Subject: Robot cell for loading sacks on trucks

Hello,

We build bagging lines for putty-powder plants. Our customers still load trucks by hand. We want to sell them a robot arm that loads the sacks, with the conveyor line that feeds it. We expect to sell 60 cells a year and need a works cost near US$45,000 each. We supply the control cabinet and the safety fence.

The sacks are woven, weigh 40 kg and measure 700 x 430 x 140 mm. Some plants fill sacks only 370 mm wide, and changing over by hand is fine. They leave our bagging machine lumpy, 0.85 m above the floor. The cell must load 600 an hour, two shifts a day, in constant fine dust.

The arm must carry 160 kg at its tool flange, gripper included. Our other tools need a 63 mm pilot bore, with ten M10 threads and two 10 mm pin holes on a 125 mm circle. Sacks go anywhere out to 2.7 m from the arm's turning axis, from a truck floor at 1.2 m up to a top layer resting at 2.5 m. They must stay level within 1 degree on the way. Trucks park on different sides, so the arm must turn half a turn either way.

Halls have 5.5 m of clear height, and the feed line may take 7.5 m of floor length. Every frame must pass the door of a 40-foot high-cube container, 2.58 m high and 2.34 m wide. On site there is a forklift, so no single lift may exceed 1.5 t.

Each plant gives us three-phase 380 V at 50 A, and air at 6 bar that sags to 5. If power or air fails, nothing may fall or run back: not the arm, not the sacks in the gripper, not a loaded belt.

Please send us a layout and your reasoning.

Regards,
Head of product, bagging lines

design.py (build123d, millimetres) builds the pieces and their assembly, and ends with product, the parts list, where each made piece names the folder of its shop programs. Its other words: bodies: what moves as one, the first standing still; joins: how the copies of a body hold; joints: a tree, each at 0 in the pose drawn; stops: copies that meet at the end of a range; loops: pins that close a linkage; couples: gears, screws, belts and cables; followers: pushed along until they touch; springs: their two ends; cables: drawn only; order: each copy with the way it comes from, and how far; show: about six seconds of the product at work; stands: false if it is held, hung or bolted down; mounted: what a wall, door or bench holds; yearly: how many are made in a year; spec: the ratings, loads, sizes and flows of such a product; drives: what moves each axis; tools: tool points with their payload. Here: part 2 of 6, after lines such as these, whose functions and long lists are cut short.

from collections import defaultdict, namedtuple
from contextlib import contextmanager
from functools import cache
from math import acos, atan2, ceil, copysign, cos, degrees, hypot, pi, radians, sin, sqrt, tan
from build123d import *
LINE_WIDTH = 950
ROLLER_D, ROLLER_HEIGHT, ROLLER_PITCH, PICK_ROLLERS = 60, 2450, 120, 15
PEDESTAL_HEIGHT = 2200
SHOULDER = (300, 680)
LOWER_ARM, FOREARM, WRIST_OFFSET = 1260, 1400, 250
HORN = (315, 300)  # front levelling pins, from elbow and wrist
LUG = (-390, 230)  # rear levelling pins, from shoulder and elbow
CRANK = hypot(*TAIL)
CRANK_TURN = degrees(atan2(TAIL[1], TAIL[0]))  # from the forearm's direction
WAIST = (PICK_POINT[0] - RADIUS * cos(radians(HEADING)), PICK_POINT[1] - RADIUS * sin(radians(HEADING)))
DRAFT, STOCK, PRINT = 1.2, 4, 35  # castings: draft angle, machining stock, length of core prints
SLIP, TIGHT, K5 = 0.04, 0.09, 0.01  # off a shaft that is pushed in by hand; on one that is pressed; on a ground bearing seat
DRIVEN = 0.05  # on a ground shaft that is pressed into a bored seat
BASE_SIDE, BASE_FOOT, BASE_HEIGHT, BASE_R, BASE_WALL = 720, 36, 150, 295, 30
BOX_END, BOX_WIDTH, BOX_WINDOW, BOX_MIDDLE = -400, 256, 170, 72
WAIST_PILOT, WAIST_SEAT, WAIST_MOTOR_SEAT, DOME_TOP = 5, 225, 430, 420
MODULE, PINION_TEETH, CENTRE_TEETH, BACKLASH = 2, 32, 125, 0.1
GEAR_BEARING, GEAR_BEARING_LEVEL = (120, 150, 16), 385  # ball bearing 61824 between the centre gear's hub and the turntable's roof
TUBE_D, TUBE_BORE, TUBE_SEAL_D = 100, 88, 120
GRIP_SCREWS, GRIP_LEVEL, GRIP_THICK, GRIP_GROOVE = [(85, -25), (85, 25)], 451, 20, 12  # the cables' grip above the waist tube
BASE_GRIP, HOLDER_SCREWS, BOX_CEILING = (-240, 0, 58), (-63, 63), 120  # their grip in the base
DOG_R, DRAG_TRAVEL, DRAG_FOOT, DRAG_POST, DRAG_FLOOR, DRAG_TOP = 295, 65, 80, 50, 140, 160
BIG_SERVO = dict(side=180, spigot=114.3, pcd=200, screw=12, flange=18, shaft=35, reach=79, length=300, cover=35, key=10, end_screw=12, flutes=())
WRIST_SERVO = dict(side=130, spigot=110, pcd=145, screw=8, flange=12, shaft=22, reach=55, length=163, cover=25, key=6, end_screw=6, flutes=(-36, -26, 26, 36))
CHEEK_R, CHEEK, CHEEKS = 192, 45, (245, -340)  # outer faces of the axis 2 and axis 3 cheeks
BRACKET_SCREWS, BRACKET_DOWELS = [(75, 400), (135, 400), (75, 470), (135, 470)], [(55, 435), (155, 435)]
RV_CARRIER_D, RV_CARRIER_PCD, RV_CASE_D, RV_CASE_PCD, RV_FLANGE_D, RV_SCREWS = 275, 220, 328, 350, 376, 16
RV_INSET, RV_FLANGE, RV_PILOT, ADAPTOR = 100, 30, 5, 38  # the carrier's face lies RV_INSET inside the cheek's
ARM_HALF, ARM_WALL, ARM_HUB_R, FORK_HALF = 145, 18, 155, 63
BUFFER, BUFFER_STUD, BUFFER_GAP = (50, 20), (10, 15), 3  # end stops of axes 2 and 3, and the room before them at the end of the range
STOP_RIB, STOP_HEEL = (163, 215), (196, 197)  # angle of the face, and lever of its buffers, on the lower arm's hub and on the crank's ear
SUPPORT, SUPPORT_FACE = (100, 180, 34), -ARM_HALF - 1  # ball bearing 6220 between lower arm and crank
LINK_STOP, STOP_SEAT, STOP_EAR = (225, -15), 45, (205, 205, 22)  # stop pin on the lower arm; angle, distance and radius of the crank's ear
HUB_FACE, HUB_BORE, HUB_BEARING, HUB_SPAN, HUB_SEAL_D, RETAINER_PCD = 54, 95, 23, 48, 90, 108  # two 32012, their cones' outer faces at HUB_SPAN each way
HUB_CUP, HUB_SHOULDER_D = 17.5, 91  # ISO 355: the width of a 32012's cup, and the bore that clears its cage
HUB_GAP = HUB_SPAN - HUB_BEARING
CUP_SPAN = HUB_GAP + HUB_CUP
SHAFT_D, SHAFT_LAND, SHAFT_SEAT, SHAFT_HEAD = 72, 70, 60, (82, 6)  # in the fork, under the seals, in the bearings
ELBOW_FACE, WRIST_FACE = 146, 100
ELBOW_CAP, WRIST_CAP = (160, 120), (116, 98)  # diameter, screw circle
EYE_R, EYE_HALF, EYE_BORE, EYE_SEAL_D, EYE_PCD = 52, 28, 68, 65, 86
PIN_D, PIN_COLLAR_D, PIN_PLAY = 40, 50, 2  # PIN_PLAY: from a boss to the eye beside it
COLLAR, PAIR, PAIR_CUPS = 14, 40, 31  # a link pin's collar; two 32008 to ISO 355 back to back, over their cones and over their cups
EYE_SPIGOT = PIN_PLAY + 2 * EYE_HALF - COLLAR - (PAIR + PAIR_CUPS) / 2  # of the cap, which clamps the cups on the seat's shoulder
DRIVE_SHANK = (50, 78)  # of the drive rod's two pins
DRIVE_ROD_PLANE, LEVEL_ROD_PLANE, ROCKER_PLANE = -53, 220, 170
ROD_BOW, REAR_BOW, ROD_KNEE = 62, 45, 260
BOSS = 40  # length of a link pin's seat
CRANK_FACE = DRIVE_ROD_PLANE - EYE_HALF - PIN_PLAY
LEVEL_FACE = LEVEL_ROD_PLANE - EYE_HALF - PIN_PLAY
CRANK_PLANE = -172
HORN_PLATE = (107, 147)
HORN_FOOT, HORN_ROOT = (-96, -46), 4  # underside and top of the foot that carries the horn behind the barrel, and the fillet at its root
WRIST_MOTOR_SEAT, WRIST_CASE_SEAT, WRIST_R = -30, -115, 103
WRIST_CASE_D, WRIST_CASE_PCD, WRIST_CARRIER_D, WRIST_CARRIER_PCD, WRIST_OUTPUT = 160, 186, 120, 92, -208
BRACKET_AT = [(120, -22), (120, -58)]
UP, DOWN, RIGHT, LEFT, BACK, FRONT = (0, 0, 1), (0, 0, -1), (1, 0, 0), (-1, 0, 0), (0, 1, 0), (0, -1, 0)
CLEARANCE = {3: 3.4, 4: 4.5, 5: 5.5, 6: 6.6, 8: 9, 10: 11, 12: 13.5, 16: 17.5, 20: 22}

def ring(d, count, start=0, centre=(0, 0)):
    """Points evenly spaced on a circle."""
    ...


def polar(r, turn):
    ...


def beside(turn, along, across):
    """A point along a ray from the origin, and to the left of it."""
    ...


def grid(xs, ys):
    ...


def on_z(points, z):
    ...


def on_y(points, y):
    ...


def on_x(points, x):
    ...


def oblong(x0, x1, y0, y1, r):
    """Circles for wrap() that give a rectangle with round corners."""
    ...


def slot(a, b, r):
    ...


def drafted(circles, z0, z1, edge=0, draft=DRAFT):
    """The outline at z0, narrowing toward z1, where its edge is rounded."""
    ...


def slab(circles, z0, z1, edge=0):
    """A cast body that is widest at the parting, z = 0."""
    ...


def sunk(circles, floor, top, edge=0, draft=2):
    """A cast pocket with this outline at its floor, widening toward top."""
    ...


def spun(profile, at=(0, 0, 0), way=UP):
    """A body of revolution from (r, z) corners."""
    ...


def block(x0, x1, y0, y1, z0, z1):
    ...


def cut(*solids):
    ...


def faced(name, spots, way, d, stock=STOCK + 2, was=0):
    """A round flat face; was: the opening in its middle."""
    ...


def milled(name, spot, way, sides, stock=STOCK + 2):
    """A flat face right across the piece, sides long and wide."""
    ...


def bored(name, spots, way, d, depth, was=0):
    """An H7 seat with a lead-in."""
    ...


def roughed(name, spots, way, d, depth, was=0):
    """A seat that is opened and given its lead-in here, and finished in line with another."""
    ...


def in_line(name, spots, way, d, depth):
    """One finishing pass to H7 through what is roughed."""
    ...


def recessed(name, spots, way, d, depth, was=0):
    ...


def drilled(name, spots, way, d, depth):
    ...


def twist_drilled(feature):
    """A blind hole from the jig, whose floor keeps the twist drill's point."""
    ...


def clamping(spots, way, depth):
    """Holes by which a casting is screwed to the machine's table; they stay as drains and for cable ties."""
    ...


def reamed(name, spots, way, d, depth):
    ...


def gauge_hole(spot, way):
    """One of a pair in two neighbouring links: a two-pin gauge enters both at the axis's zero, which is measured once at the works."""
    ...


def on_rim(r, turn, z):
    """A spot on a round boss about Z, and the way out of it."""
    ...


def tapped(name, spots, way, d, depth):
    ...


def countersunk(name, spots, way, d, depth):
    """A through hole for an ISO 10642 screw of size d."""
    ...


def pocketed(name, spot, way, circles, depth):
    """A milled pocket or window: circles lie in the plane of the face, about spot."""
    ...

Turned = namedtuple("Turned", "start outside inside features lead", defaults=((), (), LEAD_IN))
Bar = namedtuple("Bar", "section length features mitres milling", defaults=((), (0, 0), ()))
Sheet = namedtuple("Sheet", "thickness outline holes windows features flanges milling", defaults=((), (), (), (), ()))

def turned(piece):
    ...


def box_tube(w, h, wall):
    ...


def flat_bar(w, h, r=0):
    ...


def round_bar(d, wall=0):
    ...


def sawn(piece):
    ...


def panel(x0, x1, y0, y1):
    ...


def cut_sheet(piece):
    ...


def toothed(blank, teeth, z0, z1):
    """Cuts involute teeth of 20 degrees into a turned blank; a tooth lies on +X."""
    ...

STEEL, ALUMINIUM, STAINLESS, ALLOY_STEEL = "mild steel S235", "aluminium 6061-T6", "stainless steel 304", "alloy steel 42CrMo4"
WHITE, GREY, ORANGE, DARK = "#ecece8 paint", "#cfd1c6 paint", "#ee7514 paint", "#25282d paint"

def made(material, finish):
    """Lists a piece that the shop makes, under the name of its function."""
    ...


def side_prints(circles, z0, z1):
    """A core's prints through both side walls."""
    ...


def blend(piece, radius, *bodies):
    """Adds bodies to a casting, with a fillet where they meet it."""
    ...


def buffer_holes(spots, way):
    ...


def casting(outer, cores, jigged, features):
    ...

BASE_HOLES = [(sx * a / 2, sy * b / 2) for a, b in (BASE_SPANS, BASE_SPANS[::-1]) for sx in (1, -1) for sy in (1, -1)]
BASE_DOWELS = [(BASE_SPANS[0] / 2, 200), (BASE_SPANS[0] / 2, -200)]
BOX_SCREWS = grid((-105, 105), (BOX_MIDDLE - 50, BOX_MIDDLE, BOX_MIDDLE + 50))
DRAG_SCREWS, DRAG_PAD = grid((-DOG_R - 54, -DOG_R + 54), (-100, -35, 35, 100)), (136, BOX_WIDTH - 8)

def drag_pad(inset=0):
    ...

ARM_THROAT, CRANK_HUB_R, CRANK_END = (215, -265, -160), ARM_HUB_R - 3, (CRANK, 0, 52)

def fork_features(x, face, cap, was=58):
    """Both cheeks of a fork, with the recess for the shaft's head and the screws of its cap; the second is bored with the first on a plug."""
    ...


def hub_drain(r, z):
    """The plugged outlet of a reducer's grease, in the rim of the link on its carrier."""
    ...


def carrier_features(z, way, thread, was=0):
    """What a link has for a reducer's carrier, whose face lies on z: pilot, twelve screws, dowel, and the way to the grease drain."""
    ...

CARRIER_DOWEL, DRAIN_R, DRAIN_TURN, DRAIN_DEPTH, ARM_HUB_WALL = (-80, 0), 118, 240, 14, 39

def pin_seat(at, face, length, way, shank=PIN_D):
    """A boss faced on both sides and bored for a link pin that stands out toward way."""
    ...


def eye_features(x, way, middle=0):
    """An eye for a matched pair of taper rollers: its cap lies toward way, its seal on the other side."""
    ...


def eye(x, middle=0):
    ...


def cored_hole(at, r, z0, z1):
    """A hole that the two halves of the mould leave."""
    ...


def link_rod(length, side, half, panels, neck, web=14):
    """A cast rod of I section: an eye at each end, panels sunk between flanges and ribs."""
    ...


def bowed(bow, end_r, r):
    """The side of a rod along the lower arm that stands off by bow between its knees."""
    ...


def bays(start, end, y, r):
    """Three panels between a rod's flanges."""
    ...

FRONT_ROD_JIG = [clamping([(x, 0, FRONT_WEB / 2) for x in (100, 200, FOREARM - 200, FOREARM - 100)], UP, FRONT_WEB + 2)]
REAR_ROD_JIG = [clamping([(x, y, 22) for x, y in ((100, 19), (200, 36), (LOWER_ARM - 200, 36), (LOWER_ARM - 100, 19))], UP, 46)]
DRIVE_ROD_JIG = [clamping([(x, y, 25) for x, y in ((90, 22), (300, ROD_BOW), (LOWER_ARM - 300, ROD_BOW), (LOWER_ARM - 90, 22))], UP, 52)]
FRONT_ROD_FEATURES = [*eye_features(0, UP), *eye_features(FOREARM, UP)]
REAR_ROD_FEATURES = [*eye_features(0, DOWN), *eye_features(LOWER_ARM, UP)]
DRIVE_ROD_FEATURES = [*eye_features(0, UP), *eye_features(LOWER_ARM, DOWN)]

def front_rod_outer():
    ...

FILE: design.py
@cache
def rear_rod_outer():
    """It is bowed to clear the turntable's cheek and the rocker's hub with the buffers of axis 2 pressed flat."""
    return link_rod(LOWER_ARM, bowed(REAR_BOW, 28, 28), 22, bays(ROD_KNEE + 10, LOWER_ARM - ROD_KNEE - 10, REAR_BOW, 28), 4)


@cache
def drive_rod_outer():
    return link_rod(LOWER_ARM, bowed(ROD_BOW, 30, 42), 25, [slot((ROD_KNEE + 30, ROD_BOW), (LOWER_ARM - ROD_KNEE - 30, ROD_BOW), 26)], 2)


@made("ductile iron", WHITE)
def make_front_rod():
    return casting(front_rod_outer(), [], FRONT_ROD_JIG, FRONT_ROD_FEATURES)


@made("ductile iron", WHITE)
def make_rear_rod():
    return casting(rear_rod_outer(), [], REAR_ROD_JIG, REAR_ROD_FEATURES)


@made("ductile iron", WHITE)
def make_drive_rod():
    return casting(drive_rod_outer(), [], DRIVE_ROD_JIG, DRIVE_ROD_FEATURES)


ROCKER_HUB = ELBOW_FACE + 4 + EYE_HALF - ROCKER_PLANE  # middle of the hub, from the rocker's own plane
ROCKER_JIG = [clamping(on_z([(0, 90), (0, 195), (250, 262), (-300, 200)], 15), UP, 32)]
ROCKER_FEATURES = [*eye_features(0, UP, ROCKER_HUB), *[f for at in (HORN, LUG) for f in pin_seat(at, BOSS / 2, BOSS, UP)]]


@cache
def rocker_outer():
    side = [(0, 0, 49), (*HORN, 43), (-110, 760, -520), (*LUG, 43)]
    windows = [[(40, 84, 14), (208, 232, 9), (40, 196, 14)], [(-30, 84, 14), (-30, 184, 14), (-235, 180, 9)]]
    with BuildPart() as rocker:
        add(slab(side, -15, 15, 4))
        cut(*[sunk(window, 0, z) for window in windows for z in (16, -16)])
        blend(rocker, 5, eye(0, ROCKER_HUB))
        blend(rocker, 4, *[slab([(*at, 47)], -BOSS / 2 - 3, BOSS / 2 + 3, 3) for at in (HORN, LUG)])
        cut(cored_hole((0, 0), 26, -40, 50), *[cored_hole(at, 15, -30, 30) for at in (HORN, LUG)])
    return rocker.part


@made("cast iron", WHITE)
def make_rocker():
    return casting(rocker_outer(), [], ROCKER_JIG, ROCKER_FEATURES)


CRANK_HUB = CHEEKS[1] + RV_INSET - CRANK_PLANE  # the carrier's face, from the crank's own plane
CRANK_RELIEF, CRANK_FLOOR, CRANK_BACK = CRANK_HUB + 8, CRANK_HUB + 40, -2  # the journal is screwed to the floor of its cup; the pin's cap lies on its back
CRANK_DRAIN, JOURNAL_SCREWS = hub_drain(ARM_HUB_R - 8, CRANK_HUB + DRAIN_DEPTH), ring(136, 6, 30)
EAR = (*polar(STOP_EAR[1], STOP_EAR[0]), STOP_EAR[2])
CRANK_BUFFER = buffer_holes([(*beside(*STOP_HEEL, 0), -5)], polar(1, STOP_HEEL[0] - 90))
CRANK_JIG = [clamping(on_z([(160, 72), (160, -72), (205, 52), (205, -52), EAR[:2], polar(168, STOP_EAR[0] + 3), polar(168, STOP_EAR[0] + 12)], 21), UP, 45),
             CRANK_DRAIN, CRANK_BUFFER, gauge_hole(*on_rim(ARM_HUB_R - 7.5, -CRANK_TURN, -45))]
CRANK_FEATURES = [
    *carrier_features(CRANK_HUB, DOWN, 32, was=126),
    recessed("cap recess", [(CRANK, 0, -22)], DOWN, 80, 22 + CRANK_BACK, was=36),
    *pin_seat((CRANK, 0), CRANK_FACE - CRANK_PLANE, CRANK_FACE - CRANK_PLANE - CRANK_BACK, UP, DRIVE_SHANK[0])[:2],
    faced("journal face", [(0, 0, CRANK_FLOOR)], UP, 170, was=84),
    bored("journal pilot", [(0, 0, CRANK_FLOOR)], UP, SUPPORT[0], 9, was=84),
    tapped("journal screws", on_z(JOURNAL_SCREWS, CRANK_FLOOR), UP, 12, 22),
]


@cache
def crank_outer():
    hub, (turn, lever), half = (0, 0, CRANK_HUB_R), STOP_HEEL, BUFFER[0] / 2 + 4
    with BuildPart() as crank:
        add(slab([CRANK_END, hub, (*beside(turn, 162, -5), -8), (*beside(turn, 219, 11), 8), EAR, hub], -22, 21, 6))
        blend(crank, 6, drafted([(0, 0, ARM_HUB_R - 7)], -10, CRANK_HUB - RV_PILOT - STOCK, 3))
        blend(crank, 8, drafted([(CRANK, 0, 45)], 10, CRANK_FACE - CRANK_PLANE + STOCK, 3))
        add(Rot(0, 0, turn) * slab(oblong(lever - half, lever + half, 0, 26, 4), -32, 20, 2))
        cut(sunk([(0, 0, 65)], CRANK_RELIEF, CRANK_HUB - 12, 4))
    return crank.part


@cache
def crank_cores():
    with BuildPart() as core:
        add(slab([(0, 0, 45)], CRANK_RELIEF + 16, 21 + PRINT, 6))
        add(drafted([(0, 0, 134)], 0, 21 + PRINT - 4, 4))
        add(drafted([(0, 0, 134)], 0, CRANK_FLOOR + STOCK, 12))
    return [core.part, side_prints([(CRANK, 0, 21)], -22, CRANK_FACE - CRANK_PLANE)]


@made("ductile iron", WHITE)
def make_crank():
    return casting(crank_outer(), crank_cores(), CRANK_JIG, CRANK_FEATURES)


WRIST_MOTOR_SCREWS = ring(WRIST_SERVO["pcd"], 4, 45, (WRIST_OFFSET, 0))
HORN_BACK = HORN_PLATE[0] + 1
WRIST_GREASE = [(WRIST_OFFSET, -68, -88), (WRIST_OFFSET + 88, -68, 0)]  # fill and drain
WRIST_JIG = [
    *[tapped("grease hole", [spot], way, 8, 27) for spot, way in zip(WRIST_GREASE, (DOWN, RIGHT))],
    *[clamping(on_y(grid((88, 135), (-81, 81)), y), way, 70) for y, way in ((42, BACK), (-95, FRONT))],
    clamping([(325, HORN_FOOT[0], 94)], FRONT, HORN_FOOT[1] - HORN_FOOT[0] + 2),
    gauge_hole((WRIST_OFFSET + WRIST_R, WRIST_CASE_SEAT + 16, 0), RIGHT),
    *[clamping(on_z([(68, 30), (75, -50), (104, 8)], WRIST_FACE * way[2]), way, 40) for way in (UP, DOWN)],
]
WRIST_FEATURES = [
    faced("motor face", [(WRIST_OFFSET, WRIST_MOTOR_SEAT, 0)], BACK, 180, 8, was=90),
    roughed("motor spigot", [(WRIST_OFFSET, WRIST_MOTOR_SEAT, 0)], BACK, WRIST_SERVO["spigot"], 30, was=90),
    tapped("motor screws", on_y(WRIST_MOTOR_SCREWS, WRIST_MOTOR_SEAT), BACK, 8, 16),
    faced("reducer face", [(WRIST_OFFSET, WRIST_CASE_SEAT, 0)], FRONT, 2 * WRIST_R + 8, 8, was=130),
    bored("reducer spigot", [(WRIST_OFFSET, WRIST_CASE_SEAT, 0)], FRONT, WRIST_CASE_D, 14, was=130),
    in_line("motor spigot", [(WRIST_OFFSET, WRIST_MOTOR_SEAT - 30, 0)], FRONT, WRIST_SERVO["spigot"], 30.5),
    tapped("reducer screws", on_y(ring(WRIST_CASE_PCD, 12, 15, (WRIST_OFFSET, 0)), WRIST_CASE_SEAT), FRONT, 8, 18),
    *pin_seat(HORN, LEVEL_FACE, LEVEL_FACE - HORN_BACK, UP),
    *fork_features(0, WRIST_FACE, WRIST_CAP),
    faced("bracket pad", [(120, -40, -WRIST_FACE)], DOWN, 66),
    tapped("bracket screws", on_z(BRACKET_AT, -WRIST_FACE), DOWN, 6, 12),
]


@cache
def wrist_barrel():
    low, high = WRIST_CASE_SEAT, WRIST_MOTOR_SEAT
    return spun([(0, low - STOCK), (WRIST_R, low - STOCK), (WRIST_R, low + 32), (WRIST_R - 4, low + 36), (88, low + 40), (86, high + STOCK - 1), (0, high + STOCK + 3)], (WRIST_OFFSET, 0, 0), BACK)


HORN_SWEEP = (-40, 390, -318)
HORN_SIDE = [(150, -75, 25), (320, -75, 25), (*HORN, 44), HORN_SWEEP, (150, 55, 30)]
HORN_RIM = (15, 5)  # width, and height over the web
HORN_TIE = [(138, -13, 12), (140, -68, 12), (196, -77, 12)]  # joins its rear leg to the fork's cheek
HORN_WEB = [(187, -28, 10), (320, -28, 10), (330, 235, 12), (272, 235, 12), (*HORN_SWEEP[:2], HORN_SWEEP[2] - HORN_RIM[0]), (165, 75, 15)]


def horn_tie():
    return drafted(HORN_TIE, 0, HORN_PLATE[0] + 5)


def wrist_horn():
    inner, outer = HORN_PLATE
    with BuildPart() as horn:
        add(drafted(HORN_SIDE, inner, outer, 5))
        blend(horn, HORN_ROOT, drafted(oblong(175, 338, *HORN_FOOT, 12), 0, inner + 5), horn_tie())
        cut(sunk([(210, -12, 18), (292, -12, 18), (298, 150, 14), (215, 70, 18)], inner - 0.5, outer + 1))
        blend(horn, 6, drafted([(*HORN, 43)], outer - 8, LEVEL_FACE + STOCK - 1, 3))
    return horn.part


@cache
def wrist_outer():
    with BuildPart() as wrist:
        add(slab([(0, 0, 64), (200, -78, 26), (110, -8, 30)], -WRIST_FACE + 2, WRIST_FACE - 2, 6))
        blend(wrist, HORN_ROOT, horn_tie())
        add([drafted([(0, 0, 58)], 85 * s, (WRIST_FACE + STOCK - 1) * s) for s in (1, -1)])
        add(drafted([(120, -40, 30)], -85, -WRIST_FACE - STOCK + 1))
        add(wrist_barrel())
        add(wrist_horn())
    return wrist.part


@cache
def wrist_cores():
    inner = HORN_PLATE[0]
    with BuildPart() as core:
        add(slab(oblong(100, 385, -45, 400, 25), -25, inner))
        add(drafted(oblong(118, 370, -108, -20, 10), 0, inner))
        add(slab(oblong(135, 365, WRIST_CASE_SEAT - 45, WRIST_CASE_SEAT + 2, 10), -115, 115))
        cut(wrist_outer())
        add(sunk(HORN_WEB, inner + HORN_RIM[1], inner - 1, 3))
        add(spun([(0, WRIST_CASE_SEAT - 20), (76, WRIST_CASE_SEAT - 20), (76, WRIST_CASE_SEAT + 32), (62, WRIST_CASE_SEAT + 52), (51, WRIST_CASE_SEAT + 58), (51, 0), (0, 0)], (WRIST_OFFSET, 0, 0), BACK))
        add(slab(oblong(-100, 215, -135, 100, 30), -FORK_HALF, FORK_HALF, 10) - wrist_barrel())
        add(side_prints([(0, 0, 33)], -WRIST_FACE, WRIST_FACE))
        add(drafted([(*HORN, 16)], inner - 10, LEVEL_FACE + PRINT))
    return [core.part]


@made("aluminium A356", WHITE)
def make_wrist_body():
    return casting(wrist_outer(), wrist_cores(), WRIST_JIG, WRIST_FEATURES)


LUG_PIN = (SHOULDER[0] + LUG[0], SHOULDER[1] + LUG[1])
LUG_PLANE = CHEEKS[0] + 5 + BOSS / 2
LUG_BRACKET_JIG = [clamping(on_z([(52, 570), (20, 650), (-15, 725), (-50, 805)], 6), UP, 14)]
LUG_BRACKET_FEATURES = [
    faced("foot", [(105, 435, -BOSS / 2)], DOWN, 150),
    *pin_seat(LUG_PIN, -BOSS / 2, BOSS, DOWN),
    drilled("screw holes", on_z(BRACKET_SCREWS, -BOSS / 2), DOWN, CLEARANCE[16], BOSS + 0.5),
    reamed("dowel holes", on_z(BRACKET_DOWELS, -BOSS / 2), DOWN, 16, BOSS + 1),
    faced("screw seats", [(105, 435, BOSS / 2)], UP, 150),
]


@cache
def lug_bracket_outer():
    with BuildPart() as bracket:
        add(slab([(105, 435, 66), (*LUG_PIN, 42)], -17, 17, 4))
        cut(*[sunk([(62, 540, 42), (-57, 825, 28)], 6 * s, 18 * s, 4, 4) for s in (1, -1)])
        blend(bracket, 3, *[slab([circle], -BOSS / 2 - 3, BOSS / 2 + 3, 2) for circle in ((105, 435, 69), (*LUG_PIN, 40))])
        cut(cored_hole(LUG_PIN, 15, -30, 30))
    return bracket.part


@made("ductile iron", WHITE)
def make_lug_bracket():
    return casting(lug_bracket_outer(), [], LUG_BRACKET_JIG, LUG_BRACKET_FEATURES)


# ================================================================ the arm's turned and cut pieces
PIN_END = COLLAR + PAIR - 0.5
LINK_PIN = Turned(1 - BOSS, [(PIN_D - SLIP, 0), (PIN_COLLAR_D, COLLAR), (PIN_D + K5, PIN_END)],
                  features=[tapped("washer screw", [(0, 0, PIN_END)], UP, 12, 26), tapped("cap screw", [(0, 0, 1 - BOSS)], DOWN, 12, 26)])
DRIVE_PIN = Turned(-DRIVE_SHANK[1], [(DRIVE_SHANK[0] + DRIVEN, 0), (60, PIN_PLAY + 2), *LINK_PIN.outside[1:]],
                   features=[LINK_PIN.features[0], tapped("cap screw", [(0, 0, -DRIVE_SHANK[1])], DOWN, 12, 26)])
STOP_PIN = Turned(1 - STOP_SEAT, [(PIN_D + DRIVEN, 0), (PIN_D + 4, 46)])
JOURNAL_FLANGE, JOURNAL_SEAT = CRANK_FLOOR + 16, SUPPORT_FACE - CRANK_PLANE  # the bearing's inner ring floats on the journal
CRANK_JOURNAL = Turned(CRANK_FLOOR - 8, [(SUPPORT[0] - SLIP, CRANK_FLOOR), (162, JOURNAL_FLANGE), (114, JOURNAL_SEAT - 0.5), (SUPPORT[0] - 2 * K5, JOURNAL_SEAT + SUPPORT[2])],
                       [(60, JOURNAL_SEAT + SUPPORT[2])], [drilled("screw holes", on_z(JOURNAL_SCREWS, CRANK_FLOOR), DOWN, CLEARANCE[12], 17)])
END_WASHER = Turned(0, [(PIN_COLLAR_D, 8)], features=[countersunk("screw hole", [(0, 0, 8)], UP, 12, 9)])
PIN_CAP = Turned(0, [(76, 8)], features=END_WASHER.features)
EYE_CAP_SCREWS = on_z(ring(EYE_PCD, 4, 45), 10)
EYE_CAP = Turned(-EYE_SPIGOT, [(EYE_BORE - 0.1, 0), (2 * EYE_R - 1, 10)], [(EYE_SEAL_D - 0.5, 6), (0, 10)], [countersunk("screw holes", EYE_CAP_SCREWS, UP, 6, 11)], lead=0.3)


@made(ALLOY_STEEL, "steel")
def make_link_pin():
    return turned(LINK_PIN)


@made(ALLOY_STEEL, "steel")
def make_drive_pin():
    return turned(DRIVE_PIN)


@made("steel C45", "blackened steel")
def make_stop_pin():
    return turned(STOP_PIN)


@made("steel C45", "blackened steel")
def make_crank_journal():
    return turned(CRANK_JOURNAL)


@made(STEEL, "blackened steel")
def make_end_washer():
    return turned(END_WASHER)


@made(STEEL, WHITE)
def make_pin_cap():
    return turned(PIN_CAP)


@made(ALUMINIUM, WHITE)
def make_eye_cap():
    return turned(EYE_CAP)


ROCKER_COLLAR, SHAFT_STEP, LAND_END = ELBOW_FACE + 2, ELBOW_FACE - 12, FORK_HALF - 2
PUSH_SEAT, SLEEVE_BORE = SHAFT_SEAT - K5, SHAFT_SEAT + 2 * K5


def fork_shaft(face, *ends):
    """The shaft of a forked joint: head, seat in the cheek, seal land, and what the cones and the sleeve sit on."""
    steps = [(SHAFT_HEAD[0], SHAFT_HEAD[1] - face), (SHAFT_D + DRIVEN, -LAND_END), (SHAFT_LAND, -HUB_SPAN), *ends]
    return Turned(-face, steps, features=[tapped("end screw", [(0, 0, ends[-1][1])], UP, 12, 26)])


def fork_cap(cap, *boss):
    return Turned(0, [(cap[0], 10), *boss], features=[countersunk("screw holes", on_z(ring(cap[1], 4, 45), 10), UP, 6, 11)])


# The bearings stand back to back, their load centres 92 apart: a waist swing at peak torque puts 73 kN on each, of the 122 that it bears.
# The end screw draws sleeve, cones and spacer together and takes their thrust; the cups and their spacer are clamped between shoulder and retainer.
# Each pair is gauged on its cup spacer, and the inner spacer is ground to the gap between its cones less 0.05, which sets the preload.
ELBOW_SHAFT = fork_shaft(ELBOW_FACE, (PUSH_SEAT, SHAFT_STEP), (PIN_D + K5, ROCKER_COLLAR + PIN_END))
WRIST_SHAFT = fork_shaft(WRIST_FACE, (PUSH_SEAT, WRIST_FACE - 0.5))
ELBOW_SLEEVE = Turned(HUB_SPAN, [(SHAFT_LAND, LAND_END), (SHAFT_D + DRIVEN, ROCKER_COLLAR), (PIN_COLLAR_D, ROCKER_COLLAR + COLLAR)],
                      [(SLEEVE_BORE, SHAFT_STEP + 2), (PIN_D + 0.1, ROCKER_COLLAR + COLLAR)])
WRIST_SLEEVE = Turned(HUB_SPAN, [(SHAFT_LAND, LAND_END), (SHAFT_D + DRIVEN, WRIST_FACE + 0.5)], [(SLEEVE_BORE, WRIST_FACE + 0.5)])
CUP_SPACER = Turned(-HUB_GAP, [(HUB_BORE - 0.15, HUB_GAP)], [(85, HUB_GAP)])  # it also keeps the inner spacer in the shaft's way
BEARING_SPACER = Turned(-HUB_GAP, [(67, -8), (84, 8), (67, HUB_GAP)], [(SHAFT_SEAT + 0.2, HUB_GAP)], lead=0.3)
STAND_OUT = 0.7  # ISO 492: by so much the gap between two cones may exceed that between their cups
RETAINER_SCREWS = on_z(ring(RETAINER_PCD, 6), HUB_FACE + 6)
SHIM = Sheet(0.5, [(0, 0, HUB_BORE / 2 - 0.2)], [(HUB_SHOULDER_D, [(0, 0)])])  # its thickness is chosen at assembly so that the retainer nips the cups by 0.05
RETAINER = Turned(CUP_SPAN + SHIM.thickness, [(HUB_BORE - 0.15, HUB_FACE), (RETAINER_PCD + 16, HUB_FACE + 6)], [(HUB_SHOULDER_D, HUB_SPAN + 1), (HUB_SEAL_D, HUB_FACE + 6)],
                  [countersunk("screw holes", RETAINER_SCREWS, UP, 5, 7)], lead=0.3)
ELBOW_COVER, WRIST_COVER = fork_cap(ELBOW_CAP), fork_cap(WRIST_CAP, (70, 18), (36, 26))


@made(ALLOY_STEEL, "steel")
def make_elbow_shaft():
    return turned(ELBOW_SHAFT)


@made(ALLOY_STEEL, "steel")
def make_wrist_shaft():
    return turned(WRIST_SHAFT)


@made("steel C45", "blackened steel")
def make_elbow_sleeve():
    return turned(ELBOW_SLEEVE)


@made("steel C45", "blackened steel")
def make_wrist_sleeve():
    return turned(WRIST_SLEEVE)

@made("steel C45", "blackened steel")
def make_bearing_spacer():
    return turned(BEARING_SPACER)


@made("steel C45", "blackened steel")
def make_cup_spacer():
    return turned(CUP_SPACER)


@made("stainless steel 304", "steel")
def make_bearing_shim():
    return cut_sheet(SHIM)


@made(STEEL, "blackened steel")
def make_retainer():
    return turned(RETAINER)


@made(ALUMINIUM, WHITE)
def make_elbow_cover():
    return turned(ELBOW_COVER)


@made(ALUMINIUM, WHITE)
def make_wrist_cover():
    return turned(WRIST_COVER)


GEAR_LEVEL, GEAR_WIDTH, GEAR_BORE = 352, 24, 116
GEAR_SCREWS = ring(140, 6)
SHAFT_SHOULDER = 10  # of a servo, from its flange
PINION_LENGTH = BIG_SERVO["reach"] - SHAFT_SHOULDER + 1
PINION_KEYWAY = {"type": "keyway", "w": BIG_SERVO["key"], "to": BIG_SERVO["shaft"] / 2 + 3.3}
GEAR_SHOULDER = GEAR_BEARING_LEVEL - GEAR_LEVEL
GEAR_HUB = GEAR_SHOULDER + GEAR_BEARING[2]
# The mesh lies between the reducer's race and the hub's bearing, which takes 1,430 of the pinion's 1,865 N at peak torque.
CENTRE_GEAR = Turned(0, [(MODULE * (CENTRE_TEETH + 2), GEAR_WIDTH), (GEAR_BEARING[0] + 6, GEAR_SHOULDER), (GEAR_BEARING[0] + 2 * K5, GEAR_HUB)], [(GEAR_BORE, 19), (TUBE_D + 6, GEAR_HUB)],
                     [drilled("screw holes", on_z(GEAR_SCREWS, GEAR_WIDTH), UP, CLEARANCE[6], GEAR_WIDTH + 1)])
PINION = Turned(0, [(MODULE * (PINION_TEETH + 2), GEAR_WIDTH + 4), (54, PINION_LENGTH)], [(BIG_SERVO["shaft"], PINION_LENGTH)])
CABLE_TUBE = Turned(BASE_HEIGHT - 35, [(TUBE_D + TIGHT, BASE_HEIGHT - WAIST_PILOT), (TUBE_D, DOME_TOP + 6)], [(TUBE_BORE, DOME_TOP + 6)])


@made("case-hardening steel 16MnCr5", "steel")
def make_centre_gear():
    return toothed(turned(CENTRE_GEAR), CENTRE_TEETH, 0, GEAR_WIDTH)


@made("case-hardening steel 16MnCr5", "steel")
def make_pinion():
    blank = toothed(turned(PINION), PINION_TEETH, 0, GEAR_WIDTH + 4)
    with BuildPart() as pinion:
        add(blank)
        cut(block(0, PINION_KEYWAY["to"], -PINION_KEYWAY["w"] / 2, PINION_KEYWAY["w"] / 2, -1, PINION_LENGTH + 1))
    return pinion.part


@made("steel C45", "blackened steel")
def make_cable_tube():
    return turned(CABLE_TUBE)


GRIP_PLATE = Sheet(GRIP_GROOVE, [(0, 0, TUBE_BORE / 2 + 12), *[(x, y, 14) for x, y in GRIP_SCREWS]], [(TUBE_BORE, [(0, 0)])],
                   features=[drilled("screw holes", on_z(GRIP_SCREWS, GRIP_GROOVE), UP, CLEARANCE[6], GRIP_GROOVE + 1)])
HOLDER_TOP, HOLDER_EAR = BOX_CEILING - BASE_GRIP[2], 20
HOLDER_SIDE = [(30, -55), (55, -30), (55, HOLDER_TOP - HOLDER_EAR), (71, HOLDER_TOP - HOLDER_EAR), (71, HOLDER_TOP)]
GRIP_HOLDER = Sheet(GRIP_GROOVE, HOLDER_SIDE + [(-x, y) for x, y in HOLDER_SIDE[::-1]], [(TUBE_BORE, [(0, 0)])],
                    features=[drilled("screw holes", on_y(grid(HOLDER_SCREWS, [GRIP_GROOVE / 2]), HOLDER_TOP), BACK, CLEARANCE[6], HOLDER_EAR + 1)])
GRIP_SPACER = Bar(round_bar(16, 4), GRIP_LEVEL - GRIP_PLATE.thickness / 2 - DOME_TOP)


@made(STEEL, "zinc steel")
def make_grip_plate():
    return cut_sheet(GRIP_PLATE)


@made(STEEL, "zinc steel")
def make_grip_spacer():
    return sawn(GRIP_SPACER)


@made(STEEL, "zinc steel")
def make_grip_holder():
    return cut_sheet(GRIP_HOLDER)


# The waist's peak torque puts 26 kN on the slider's post.
STOP_SLIDER = Turned(DRAG_FLOOR, [(DRAG_FOOT, DRAG_TOP - 0.3), (DRAG_POST, WAIST_SEAT - 5)])
STOP_COVER = Sheet(15, drag_pad(1), windows=[slot((-DOG_R, -DRAG_TRAVEL), (-DOG_R, DRAG_TRAVEL), DRAG_POST / 2 + 1)], features=[countersunk("screw holes", on_z(DRAG_SCREWS, 15), UP, 10, 16)])


@made("steel C45", "blackened steel")
def make_stop_slider():
    return turned(STOP_SLIDER)


@made(STEEL, WHITE)
def make_stop_cover():
    return cut_sheet(STOP_COVER)


CASE_SCREWS = ring(RV_CASE_PCD, RV_SCREWS, 180 / RV_SCREWS)
BIG_SERVO_SCREWS = ring(BIG_SERVO["pcd"], 4, 45)
MOTOR_ADAPTOR = Bar(round_bar(RV_FLANGE_D), ADAPTOR, [
    tapped("grease nipple", [(ADAPTOR, 0, 140)], RIGHT, 8, 31),
    drilled("reducer screws", on_x(CASE_SCREWS, 0), LEFT, CLEARANCE[12], ADAPTOR + 0.3),
], milling=[
    roughed("motor spigot", [(ADAPTOR, 0, 0)], RIGHT, BIG_SERVO["spigot"], ADAPTOR - 10),
    tapped("motor screws", on_x(BIG_SERVO_SCREWS, ADAPTOR), RIGHT, 12, 20),
    bored("reducer spigot", [(0, 0, 0)], LEFT, RV_CASE_D, 10.5),
    in_line("motor spigot", [(10.5, 0, 0)], LEFT, BIG_SERVO["spigot"], ADAPTOR - 11),
])


@made(ALUMINIUM, WHITE)
def make_motor_adaptor():
    return sawn(MOTOR_ADAPTOR)


FLANGE, FLANGE_PILOT, TOOL_PCD, SPACER_LENGTH, SPACER_PCD = 18, 63, 125, 143, 76
TOOL_DOWELS, SPACER_DOWELS, SPACER_PILOT, WRIST_DOWEL = ring(TOOL_PCD, 2), ring(SPACER_PCD, 2, 90), 60, (48, 0)
TOOL_SCREWS = [point for k, point in enumerate(ring(TOOL_PCD, 12)) if k % 6]
WRIST_CARRIER_SCREWS = [point for turn in (-15, 15) for point in ring(WRIST_CARRIER_PCD, 3, 60 + turn)]
TOOL_FLANGE = Turned(0, [(200, FLANGE + 4)], [(FLANGE_PILOT, 8), (0, FLANGE), (WRIST_CARRIER_D + 0.05, FLANGE + 4)], [
    countersunk("carrier screws", on_z(WRIST_CARRIER_SCREWS, 0), DOWN, 10, FLANGE + 0.5),
    tapped("tool screws", on_z(TOOL_SCREWS, 0), DOWN, 10, 14),
    reamed("dowel holes", on_z(TOOL_DOWELS, 0), DOWN, 10, 8),
    reamed("carrier dowel", [(*WRIST_DOWEL, FLANGE)], UP, 8, 9),
    gauge_hole((100, 0, FLANGE / 2), RIGHT),
])
TOOL_SPACER = Turned(-6, [(SPACER_PILOT - SLIP, 0), (100, SPACER_LENGTH - 14), (160, SPACER_LENGTH), (FLANGE_PILOT - SLIP, SPACER_LENGTH + 6)], [(50, SPACER_LENGTH + 6)], [
    drilled("flange screws", on_z(TOOL_SCREWS, SPACER_LENGTH), UP, CLEARANCE[10], 15),
    reamed("dowel holes", on_z(TOOL_DOWELS, SPACER_LENGTH), UP, 10, 15),
    tapped("adapter screws", on_z(ring(SPACER_PCD, 6), 0), DOWN, 10, 26),
    reamed("adapter dowels", on_z(SPACER_DOWELS, 0), DOWN, 12, 13),
])


@made("steel C45", WHITE)
def make_tool_flange():
    return turned(TOOL_FLANGE)


@made(ALUMINIUM, "aluminium")
def make_tool_spacer():
    return turned(TOOL_SPACER)


# The connector plate is seen from outside: X across the box, Y up from its middle.
POWER_PORT, SIGNAL_PORT, AIR_PORT, EARTH_STUD = (-52, 18), (0, 22), (-14, -30), (-62, -35)
BOARD_AT, BOARD, BOARD_HOLES = (52, -4), (56, 76, 1.6), grid((-24, 24), (-34, 34))
CELL_X = -14
HOLDER_HOLES = [(CELL_X - 6, -23.25), (CELL_X + 6, 23.25)]  # of a holder for one AA cell
PLATE_SOCKETS = {"Power socket": (POWER_PORT, 44, 40), "Signal socket": (SIGNAL_PORT, 26, 29)}  # place, barrel, screw square
STANDOFFS = [(BOARD_AT[0] + x, BOARD_AT[1] + y) for x, y in BOARD_HOLES]


def socket_screws(at, _, square):
    return ring(square * sqrt(2), 4, 45, at)


CONNECTOR_PLATE = Sheet(3, oblong(-120, 120, -62, 62, 8), [
    (CLEARANCE[6], [(y, z - BOX_MIDDLE) for y, z in BOX_SCREWS]), (CLEARANCE[6], [EARTH_STUD]), (14.5, [AIR_PORT]), *[(d + 1, [at]) for at, d, _ in PLATE_SOCKETS.values()]], features=[
    tapped("socket screws", on_z([p for socket in PLATE_SOCKETS.values() for p in socket_screws(*socket)], 3), UP, 3, 4.5),
    drilled("standoffs", on_z(STANDOFFS, 3), UP, 4.2, 4)])
HOSE_CLAMPS, HOSE_SEATS = [(143, -80), (143, -150)], {10: 10.5, 6: 20.5}  # diameter of a line: its place beside the clamp's screw
HOSE_BRACKET = Sheet(4, oblong(100, 170, -170, -4, 8), [(CLEARANCE[6], BRACKET_AT)], [oblong(108, 135, -160, -85, 5)], [tapped("clamp screws", on_z(HOSE_CLAMPS, 4), UP, 4, 6)])


@made(STEEL, WHITE)
def make_connector_plate():
    return cut_sheet(CONNECTOR_PLATE)


@made(STEEL, WHITE)
def make_hose_bracket():
    return cut_sheet(HOSE_BRACKET)


@made("FR4", "green plastic")
def make_battery_board():
    with BuildPart() as board:
        with BuildSketch() as sketch:
            Rectangle(*BOARD[:2])
            with Locations(*BOARD_HOLES):
                Circle(1.6, mode=Mode.SUBTRACT)
            with Locations(*HOLDER_HOLES):
                Circle(1.32, mode=Mode.SUBTRACT)
        extrude(sketch.sketch, BOARD[2])
    return board.part


# ================================================================ the gripper: z = 0 under its beam, x along it
BEAM_LENGTH, BEAM, BEAM_Y, BEAM_VOID, ADAPTER = 1320, (40, 80), 85, (34, 18), 15
HEAD_X, BAR_X, BAR, SCREW_OFFSET, WIDTH_TRAVEL, LEAD = 7 * ROLLER_PITCH / 2, 130, (20, 60), 40, 50, 4
PLATE_Y, PLATE, PLATE_TOP = 267, (530, 170, 12), -115
BLOCKS_X, BLOCK, BLOCK_SCREWS_X, BLOCK_SCREW_Z, BUSH_D = (70, -70, 203.5, -203.5), (44, 35, 60), (-12, 12), -262, 23
FORK_AXIS, FORK_SHAFT_D, FORK_LENGTH, FORK_FLAT, FORK_SWING = (PLATE_Y + PLATE[2] + BLOCK[1] / 2, -295), 20, 520, 7, 60
TINE, TINE_BEND, TINE_TOP, TINE_TIP = (28, 8), 12, -400, 65
TINE_HEAD, TINE_TAPER = 15, (20, 8)  # a tine's full width each way from its screw; its width at the bend and at the tip
TINES = [k * ROLLER_PITCH for k in range(-2, 3)]
LEVER, LEVER_X, LEVER_THICK, TRUNNION_Z, TRUNNION_HALF = 100, 24, 12, -165, 41
FORK_BORE, PRESS_BORE, AIR = 63, 32, 0.6  # the cylinders, and their supply in MPa
CLEVIS_PIN, CLEVIS_HALF, TRUNNION_PIN, BUSH_WALL = 12, 13, 14, 1
ANGLE_LENGTH, ANGLE_WALL, ANGLE_GAUGE, ANGLE_HOLES = 55, 8, 16, (-20, 20)
LEVER_PIN = (LEVER * cos(radians(FORK_SWING / 2)), -LEVER * sin(radians(FORK_SWING / 2)))
SLIDER_TOP, SLIDER_THICK, SLIDER_SCREW_Z, NUT_D = 15, 40, -130, 28
PRESS_LIFT, PRESS_SPARE, BRIDGE, SACK = 55, 20, 8, (700, 430, 140)  # the presser's stroke above and below the top of a sack
VALVE_X, HANDWHEEL_Y, SACK_DROP = 290, -385, 280
T_SLOT = [(-4.1, 0), (-4.1, 4), (-9, 4), (-9, 7), (-4.5, 11.5), (4.5, 11.5), (9, 7), (9, 4), (4.1, 4), (4.1, 0)]  # slot 8: along the face, depth


def beam_section():
    """Aluminium profile 40 x 80 with six slots."""
    w, h = BEAM[0] / 2, BEAM[1] / 2
    half = [(1 - w, -h), *[(u, v - h) for u, v in T_SLOT], (w - 1, -h), (w, 1 - h), *[(w - v, cell + u) for cell in (-w, w) for u, v in T_SLOT], (w, h - 1)]
    cores = [[(round(x, 2), round(y, 2)) for x, y in ring(7.4, 8, 22.5, (0, cell))] for cell in (-w, w)]
    corners = [panel(y - 3.25, y + 3.25, z - 3.25, z + 3.25) for y, z in grid((5.75 - w, w - 5.75), (5.75 - h, h - 5.75))]
    return {"type": "polygon", "outline": half + [(-y, -z) for y, z in half], "holes": [*corners, panel(-BEAM_VOID[0] / 2, BEAM_VOID[0] / 2, -BEAM_VOID[1] / 2, BEAM_VOID[1] / 2), *cores]}


BEAM_TIES_X, BEAM_SLOTS = (-555, -300, 300, 555), (-BEAM[1] / 4, BEAM[1] / 4)
TIE_HEADS, SLOT_DEPTH = on_y(grid([BEAM_LENGTH / 2 + x for x in BEAM_TIES_X], BEAM_SLOTS), BEAM[0] / 2), max(depth for _, depth in T_SLOT)
BEAM_PROFILE = Bar(beam_section(), BEAM_LENGTH, [drilled("tie screws", TIE_HEADS, BACK, CLEARANCE[8], BEAM[0] + 1)], milling=[recessed("room for their heads", TIE_HEADS, BACK, 14, SLOT_DEPTH)])
BEAM_TIE = Bar(flat_bar(16, 60), 2 * BEAM_Y - BEAM[0], [tapped("screws", on_x(grid([0], BEAM_SLOTS), x), way, 8, 23) for x, way in ((0, LEFT), (2 * BEAM_Y - BEAM[0], RIGHT))])
ADAPTER_SCREWS = grid((-90, 0, 90), (-BEAM_Y, BEAM_Y))
ADAPTER_PLATE = Sheet(ADAPTER, oblong(-110, 110, -115, 115, 10), [(40, [(0, 0)])], [oblong(x - 18, x + 18, -52, 52, 15) for x in (-78, 78)], features=[
    drilled("beam screws", on_z(ADAPTER_SCREWS, ADAPTER), UP, CLEARANCE[8], ADAPTER + 1),
    drilled("spacer screws", on_z(ring(SPACER_PCD, 6), ADAPTER), UP, CLEARANCE[10], ADAPTER + 1),
    reamed("spacer dowels", on_z(SPACER_DOWELS, ADAPTER), UP, 12, ADAPTER + 1)], milling=[bored("spacer pilot", [(0, 0, ADAPTER)], UP, SPACER_PILOT, 7, was=40)])


@made("aluminium 6063-T6", "aluminium")
def make_beam_profile():
    return sawn(BEAM_PROFILE)


@made(ALUMINIUM, "aluminium")
def make_beam_tie():
    return sawn(BEAM_TIE)


@made(ALUMINIUM, "aluminium")
def make_adapter_plate():
    return cut_sheet(ADAPTER_PLATE)


STOP_Y = PLATE_Y - SLIDER_THICK - WIDTH_TRAVEL - 4  # the pins that end the sliders' way inward
BRIDGE_SCREWS = grid((-BAR_X, BAR_X), (-25, 25))
CROSS_BAR = Bar(flat_bar(BAR[1] + 2, BAR[0] + 2, 10), 2 * PLATE_Y, [
    drilled("beam screws", [(PLATE_Y + y, BAR[1] / 2, 0) for y in (-BEAM_Y, BEAM_Y)], BACK, CLEARANCE[8], BAR[1] + 1),
    tapped("bridge screws", [(PLATE_Y + y, -BAR[1] / 2, 0) for y in (-25, 25)], FRONT, 8, 16),
    reamed("stop pins", [(PLATE_Y + y, 0, BAR[0] / 2) for y in (-STOP_Y, STOP_Y)], UP, 8, BAR[0] + 1),
    *[tapped("bracket screws", [(x, y, 0) for y in (-15, 15)], way, 8, 18) for x, way in ((0, LEFT), (2 * PLATE_Y, RIGHT))],
], milling=[
    *[milled("sliding face", (PLATE_Y, way[1] * BAR[1] / 2, way[2] * BAR[0] / 2), way, (2 * PLATE_Y + 2, wide), 1.5) for way, wide in ((FRONT, 24), (BACK, 24), (DOWN, 64), (UP, 64))],
    *[pocketed("slot", (PLATE_Y + y, 0, BAR[0] / 2), UP, oblong(-half, half, -8, 8, 6), BAR[0] + 0.5) for y, half in ((-130, 30), (0, 65), (130, 30))]])
LINER, GUIDE_PLAY, CARRY_PLAY = 1, 0.1, 1  # bearing strip in the sliders; beside the bar in the slider that guides, and in the one that only carries


def slideway(side_play, grow=0):
    """The opening in which a cross bar slides."""
    long, wide = BAR[1] / 2 + GUIDE_PLAY + grow, BAR[0] / 2 + side_play + grow
    return oblong(-long, long, -wide, wide, 5 + grow)


def slider(width, window, side_play, more=(), jigged=()):
    """A block that rides on a cross bar and carries a side plate; X points down from its top."""
    holes = [tapped("plate screws", [(SLIDER_TOP - SLIDER_SCREW_Z, window + y, way[2] * SLIDER_THICK / 2) for y in (-12, 12)], way, 8, 16) for way in (UP, DOWN)]
    lightening = pocketed("lightening", (108, 0, SLIDER_THICK / 2), UP, oblong(-22, 22, 10 - width / 2, width / 2 - 10, 9), SLIDER_THICK + 0.5)
    return Bar(flat_bar(width, SLIDER_THICK), SLIDER_TOP - SLIDER_SCREW_Z + 15, [*holes, *jigged],
               milling=[pocketed("guide", (SLIDER_TOP + BAR[1] / 2, window, SLIDER_THICK / 2), UP, slideway(side_play, LINER), SLIDER_THICK + 0.5), lightening, *more])


PLAIN_SLIDER = slider(45, 0, CARRY_PLAY)
NUT_SLIDER = slider(90, -SCREW_OFFSET / 2, GUIDE_PLAY, [bored("nut seat", [(SLIDER_TOP + BAR[1] / 2, SCREW_OFFSET / 2, SLIDER_THICK / 2)], UP, NUT_D, SLIDER_THICK + 0.5)],
                    [tapped("set screw", [(SLIDER_TOP + BAR[1] / 2, 45, 0)], BACK, 6, 14)])
SCREW_BRACKET = Sheet(10, [(0, 18, 12), (0, -18, 12), (SCREW_OFFSET, 0, 16)], features=[
    drilled("screw holes", on_z([(0, 15), (0, -15)], 10), UP, CLEARANCE[8], 11), reamed("journal", [(SCREW_OFFSET, 0, 10)], UP, 12, 11),
    tapped("lock screw", [(SCREW_OFFSET + 16, 0, 5)], RIGHT, 5, 13)])


@made(ALUMINIUM, "aluminium")
def make_cross_bar():
    return sawn(CROSS_BAR)


@made(ALUMINIUM, "aluminium")
def make_plain_slider():
    return sawn(PLAIN_SLIDER)


@made(ALUMINIUM, "aluminium")
def make_nut_slider():
    return sawn(NUT_SLIDER)


@made(ALUMINIUM, "aluminium")
def make_screw_bracket():
    return cut_sheet(SCREW_BRACKET)


SLIDER_SCREWS = grid([s * BAR_X + x for s in (1, -1) for x in (-12, 12)], [SLIDER_SCREW_Z])
BLOCK_SCREWS = grid([at + x for at in BLOCKS_X for x in BLOCK_SCREWS_X], [BLOCK_SCREW_Z])
ANGLE_SCREWS = grid([LEVER_X + s * (TRUNNION_HALF + ANGLE_GAUGE) for s in (1, -1)], [TRUNNION_Z + z for z in ANGLE_HOLES])
SIDE_PLATE = Sheet(PLATE[2], oblong(-PLATE[0] / 2, PLATE[0] / 2, PLATE_TOP - PLATE[1], PLATE_TOP, 8),
                   windows=[oblong(s * 125 - 29, s * 125 + 29, -250, -150, 8) for s in (1, -1)],
                   features=[drilled("slider screws", on_z(SLIDER_SCREWS, PLATE[2]), UP, CLEARANCE[8], PLATE[2] + 1),
                             tapped("block and angle screws", on_z(BLOCK_SCREWS + ANGLE_SCREWS, PLATE[2]), UP, 6, PLATE[2] + 2)])
BLOCK_DROP = 12.5  # of the bore, from the block's middle
FORK_BLOCK = Bar(flat_bar(*BLOCK[1:], 3), BLOCK[0], [
    reamed("bush seat", [(BLOCK[0], 0, -BLOCK_DROP)], RIGHT, BUSH_D, BLOCK[0] + 1),
    drilled("screw holes", [(BLOCK[0] / 2 + x, BLOCK[1] / 2, BLOCK_SCREW_Z - FORK_AXIS[1] - BLOCK_DROP) for x in BLOCK_SCREWS_X], BACK, CLEARANCE[6], BLOCK[1] + 1)])
FORK_SHAFT = Bar(round_bar(FORK_SHAFT_D), FORK_LENGTH, milling=[
    *[pocketed("tine seat", (FORK_LENGTH / 2 + x, 0, FORK_SHAFT_D / 2), UP, oblong(-TINE[0] / 2 - 0.2, TINE[0] / 2 + 0.2, -16, 16, 7), FORK_SHAFT_D / 2 - FORK_FLAT) for x in TINES],
    tapped("tine screws", [(FORK_LENGTH / 2 + x, 0, FORK_FLAT) for x in TINES], UP, 6, FORK_SHAFT_D)])
TINE_EDGE = [(TINE[0] / 2, -TINE_HEAD), (TINE[0] / 2, TINE_HEAD), (TINE_TAPER[0] / 2, FORK_AXIS[1] - TINE_TOP - TINE_BEND)]
TINE_BAR = Sheet(TINE[1], TINE_EDGE + [(-x, y) for x, y in TINE_EDGE[::-1]], features=[drilled("screw hole", [(0, 0, 0)], DOWN, CLEARANCE[6], TINE[1] + 1)],
                 flanges=[(1, FORK_AXIS[0] + FORK_FLAT - TINE_BEND - TINE_TIP, 90, TINE_BEND, *TINE_TAPER)])
FORK_LEVER = Sheet(LEVER_THICK, [(0, 0, 19), (*LEVER_PIN, 12)], [(FORK_SHAFT_D + 0.3, [(0, 0)])],
                   features=[reamed("bush seat", [(*LEVER_PIN, LEVER_THICK)], UP, CLEVIS_PIN + 2 * BUSH_WALL, LEVER_THICK + 1)])
TRUNNION_Y = FORK_AXIS[0] + LEVER_PIN[0] - PLATE_Y - PLATE[2]
TRUNNION_ANGLE = Bar({"type": "angle", "w": 125, "h": 40, "wall": ANGLE_WALL}, ANGLE_LENGTH, [
    reamed("bush seat", [(ANGLE_LENGTH / 2, TRUNNION_Y, ANGLE_WALL)], UP, TRUNNION_PIN + 2 * BUSH_WALL, ANGLE_WALL + 1),
    drilled("screw holes", [(ANGLE_LENGTH / 2 + x, ANGLE_WALL, ANGLE_GAUGE) for x in ANGLE_HOLES], BACK, CLEARANCE[6], ANGLE_WALL + 1)])
PRESSER_SCREWS = grid((-48, 48), (-16, 16))
CYLINDER_BRIDGE = Sheet(BRIDGE, oblong(-BAR_X - 15, BAR_X + 15, -40, 40, 8), [(CLEARANCE[8], BRIDGE_SCREWS), (CLEARANCE[6], PRESSER_SCREWS)], [oblong(x - 26, x + 26, -20, 20, 10) for x in (-90, 90)])
PRESSER_PLATE = Sheet(5, panel(-120, 120, -170, 170), windows=[oblong(-85, 85, s * 108 - 45, s * 108 + 45, 15) for s in (1, -1)],
                      features=[countersunk("screw holes", on_z([(y, x) for x, y in PRESSER_SCREWS], 0), DOWN, 5, 6)], flanges=[(s, 35, 30, 8) for s in (1, -1)])


@made(ALUMINIUM, "aluminium")
def make_side_plate():
    return cut_sheet(SIDE_PLATE)


@made(ALUMINIUM, "aluminium")
def make_fork_block():
    return sawn(FORK_BLOCK)


@made(STAINLESS, "stainless steel")
def make_fork_shaft():
    return sawn(FORK_SHAFT)


@made(STAINLESS, "stainless steel")
def make_tine():
    return cut_sheet(TINE_BAR)


@made(STAINLESS, "stainless steel")
def make_fork_lever():
    return cut_sheet(FORK_LEVER)


@made(ALUMINIUM, "aluminium")
def make_trunnion_angle():
    return sawn(TRUNNION_ANGLE)


@made(ALUMINIUM, "aluminium")
def make_cylinder_bridge():
    return cut_sheet(CYLINDER_BRIDGE)


@made("aluminium 5052-H32", "aluminium")
def make_presser_plate():
    return cut_sheet(PRESSER_PLATE)


# ================================================================ pedestal and stand
POST, RAIL, FOOT, TOP_PLATE = 100, 80, 12, 23
POST_TUBE, HEAVY_TUBE, RAIL_TUBE = box_tube(POST, POST, 4), box_tube(POST, POST, 6), box_tube(RAIL, RAIL, 3)
HALF_TUBE, LIGHT_TUBE = box_tube(RAIL, RAIL / 2, 3), box_tube(40, 40, 2)
PEDESTAL_SIDE, RAKE, RUNG_LEVELS = 820, 8, (1500, 790, 100)
PEDESTAL_LEGS = PEDESTAL_HEIGHT - TOP_PLATE - POST  # the level of their tops
STAND_TOP, STAND_LENGTH, LEGS_X, TIES_X, FAR_LEG_Y = 1970, 3610, (-170, -2840, -3560), (-50, -1500, -2840, -3560), 1100
LOW_RAIL_Z, BAY_RAIL_Z, TRESTLE_X, TRESTLE_TOP = 910, 1275, -5400, 1000
SIDES_Y = (POST / 2, LINE_WIDTH - POST / 2)


def rake(z):
    """How far the raked legs stand out at this level."""
    return (PEDESTAL_LEGS - z) * tan(radians(RAKE))


FOOT_PLATE = Sheet(FOOT, oblong(-100, 100, -100, 100, 10), [(18, ring(212, 4, 45))])
PLATE_STOCK = 2
PLATE_CLAMPS = on_z(ring(600, 8, 22.5), TOP_PLATE + PLATE_STOCK)
PEDESTAL_PLATE = Sheet(TOP_PLATE, oblong(-400, 400, -400, 400, 20), [(240, [(0, 0)])], features=[  # faced flat, drilled and reamed on the welded pedestal
    clamping(PLATE_CLAMPS, UP, TOP_PLATE + 3), twist_drilled(drilled("room for the clamps' heads", PLATE_CLAMPS, UP, 16, 8)),
    tapped("base screws", on_z(BASE_HOLES, TOP_PLATE), UP, 20, TOP_PLATE + 5), reamed("dowel holes", on_z(BASE_DOWELS, TOP_PLATE), UP, 20, TOP_PLATE + 1)])
# Pedestal, stay, stand, conveyor frame and incline are welded and painted each by itself, fit a container, and are bolted together
# on site: a slotted plate on the one, a tapped pad on the other, shims between
PAD, SPLICE, SPLICE_BOLTS, POST_BOLTS = 15, 10, [(-72, 0), (72, 0)], [(62, -22), (62, 22)]
SEAT = PAD + SPLICE


def bolted_pair(shape, bolts):
    slots = [slot((x - 3, y), (x + 3, y), 7) for x, y in bolts]
    return Sheet(PAD, shape, features=[tapped("bolts", on_z(bolts, PAD), UP, 12, PAD + 4)]), Sheet(SPLICE, shape, windows=slots)


SPLICE_PAD, SPLICE_PLATE = bolted_pair(oblong(-95, 95, -POST / 2, POST / 2, 5), SPLICE_BOLTS)
POST_PAD, POST_FOOT = bolted_pair(oblong(-RAIL / 2, 85, -RAIL / 2, RAIL / 2, 4), POST_BOLTS)
PEDESTAL_LEG = Bar(HEAVY_TUBE, PEDESTAL_LEGS - FOOT)
RAKED_LEG = Bar(HEAVY_TUBE, (PEDESTAL_LEGS - FOOT) / cos(radians(RAKE)), mitres=(RAKE, RAKE))
PEDESTAL_BEAM = Bar(HEAVY_TUBE, PEDESTAL_SIDE)
PEDESTAL_TIE = Bar(HEAVY_TUBE, PEDESTAL_SIDE - 2 * POST)
UPPER_RUNG, MIDDLE_RUNG, LOWER_RUNG = RUNGS = [Bar(HEAVY_TUBE, PEDESTAL_SIDE - 1.5 * POST + rake(z) - POST / 2 / cos(radians(RAKE)), mitres=(RAKE, 0)) for z in RUNG_LEVELS]
PEDESTAL_STAY = Bar(POST_TUBE, WAIST[1] - PEDESTAL_SIDE / 2 - FAR_LEG_Y - POST / 2 - 2 * SEAT)
TERMINAL_X, TERMINAL_SCREWS = -640, (-112, 112)
STAND_RAIL = Bar(POST_TUBE, STAND_LENGTH, [tapped("terminal box screws", [(STAND_LENGTH + TERMINAL_X + x, POST / 2, 0) for x in TERMINAL_SCREWS], BACK, 4, 6),
                                           drilled("vent", [(STAND_LENGTH - 30, -POST / 2, 0)], FRONT, 20, 5)])
TIES_ON_RAIL = (-673, -1287, -2215, -2768)
STAND_TIE = Bar(POST_TUBE, LINE_WIDTH - 2 * POST)
STAND_LEG = Bar(POST_TUBE, STAND_TOP - POST - FOOT)
OUTRIGGER = Bar(POST_TUBE, FAR_LEG_Y + POST / 2 - LINE_WIDTH)
LOW_RAIL = Bar(RAIL_TUBE, LEGS_X[0] - LEGS_X[1] - POST)
BAY_RAIL = Bar(RAIL_TUBE, LEGS_X[1] - LEGS_X[2] - POST)
LOW_TIE = Bar(RAIL_TUBE, FAR_LEG_Y - 1.5 * POST)
TRESTLE_RAIL = Bar(RAIL_TUBE, LEGS_X[2] - TRESTLE_X - POST - SEAT)
TRESTLE_LEG = Bar(POST_TUBE, TRESTLE_TOP - POST - FOOT)
TRESTLE_BEAM = Bar(POST_TUBE, FAR_LEG_Y + POST / 2)


@made(STEEL, GREY)
def make_foot_plate():
    return cut_sheet(FOOT_PLATE)


@made(STEEL, GREY)
def make_pedestal_plate():
    return cut_sheet(PEDESTAL_PLATE)


@made(STEEL, GREY)
def make_splice_pad():
    return cut_sheet(SPLICE_PAD)


@made(STEEL, GREY)
def make_splice_plate():
    return cut_sheet(SPLICE_PLATE)


@made(STEEL, GREY)
def make_post_pad():
    return cut_sheet(POST_PAD)


@made(STEEL, GREY)
def make_post_foot():
    return cut_sheet(POST_FOOT)


@made(STEEL, GREY)
def make_pedestal_leg():
    return sawn(PEDESTAL_LEG)


@made(STEEL, GREY)
def make_raked_leg():
    return sawn(RAKED_LEG)


@made(STEEL, GREY)
def make_pedestal_beam():
    return sawn(PEDESTAL_BEAM)


@made(STEEL, GREY)
def make_pedestal_tie():
    return sawn(PEDESTAL_TIE)


@made(STEEL, GREY)
def make_upper_rung():
    return sawn(UPPER_RUNG)


@made(STEEL, GREY)
def make_middle_rung():
    return sawn(MIDDLE_RUNG)


@made(STEEL, GREY)
def make_lower_rung():
    return sawn(LOWER_RUNG)


@made(STEEL, GREY)
def make_pedestal_stay():
    return sawn(PEDESTAL_STAY)


@made(STEEL, GREY)
def make_stand_rail():
    return sawn(STAND_RAIL)


@made(STEEL, GREY)
def make_stand_tie():
    return sawn(STAND_TIE)


@made(STEEL, GREY)
def make_stand_leg():
    return sawn(STAND_LEG)


@made(STEEL, GREY)
def make_outrigger():
    return sawn(OUTRIGGER)


@made(STEEL, GREY)
def make_low_rail():
    return sawn(LOW_RAIL)


@made(STEEL, GREY)
def make_bay_rail():
    return sawn(BAY_RAIL)


@made(STEEL, GREY)
def make_low_tie():
    return sawn(LOW_TIE)


@made(STEEL, GREY)
def make_trestle_rail():
    return sawn(TRESTLE_RAIL)


@made(STEEL, GREY)
def make_trestle_leg():
    return sawn(TRESTLE_LEG)


@made(STEEL, GREY)
def make_trestle_beam():
    return sawn(TRESTLE_BEAM)


# ================================================================ pick conveyor
COMB, COMB_LEVELS, COMB_TOOTH, COMB_BOLT_Z, PICK_RAIL_Z = 6, (2210, 2410, 2490), 46, 2348, 2340
COMB_SLOTS = [(-160, 75), (-235, 30), (-850, 30), (-1050, 75), (-1690, 75)]  # place, length
PICK_X = [-ROLLER_PITCH * (k + 0.5) for k in range(PICK_ROLLERS)]
PICK_ZONES = (PICK_X[:8], PICK_X[8:])
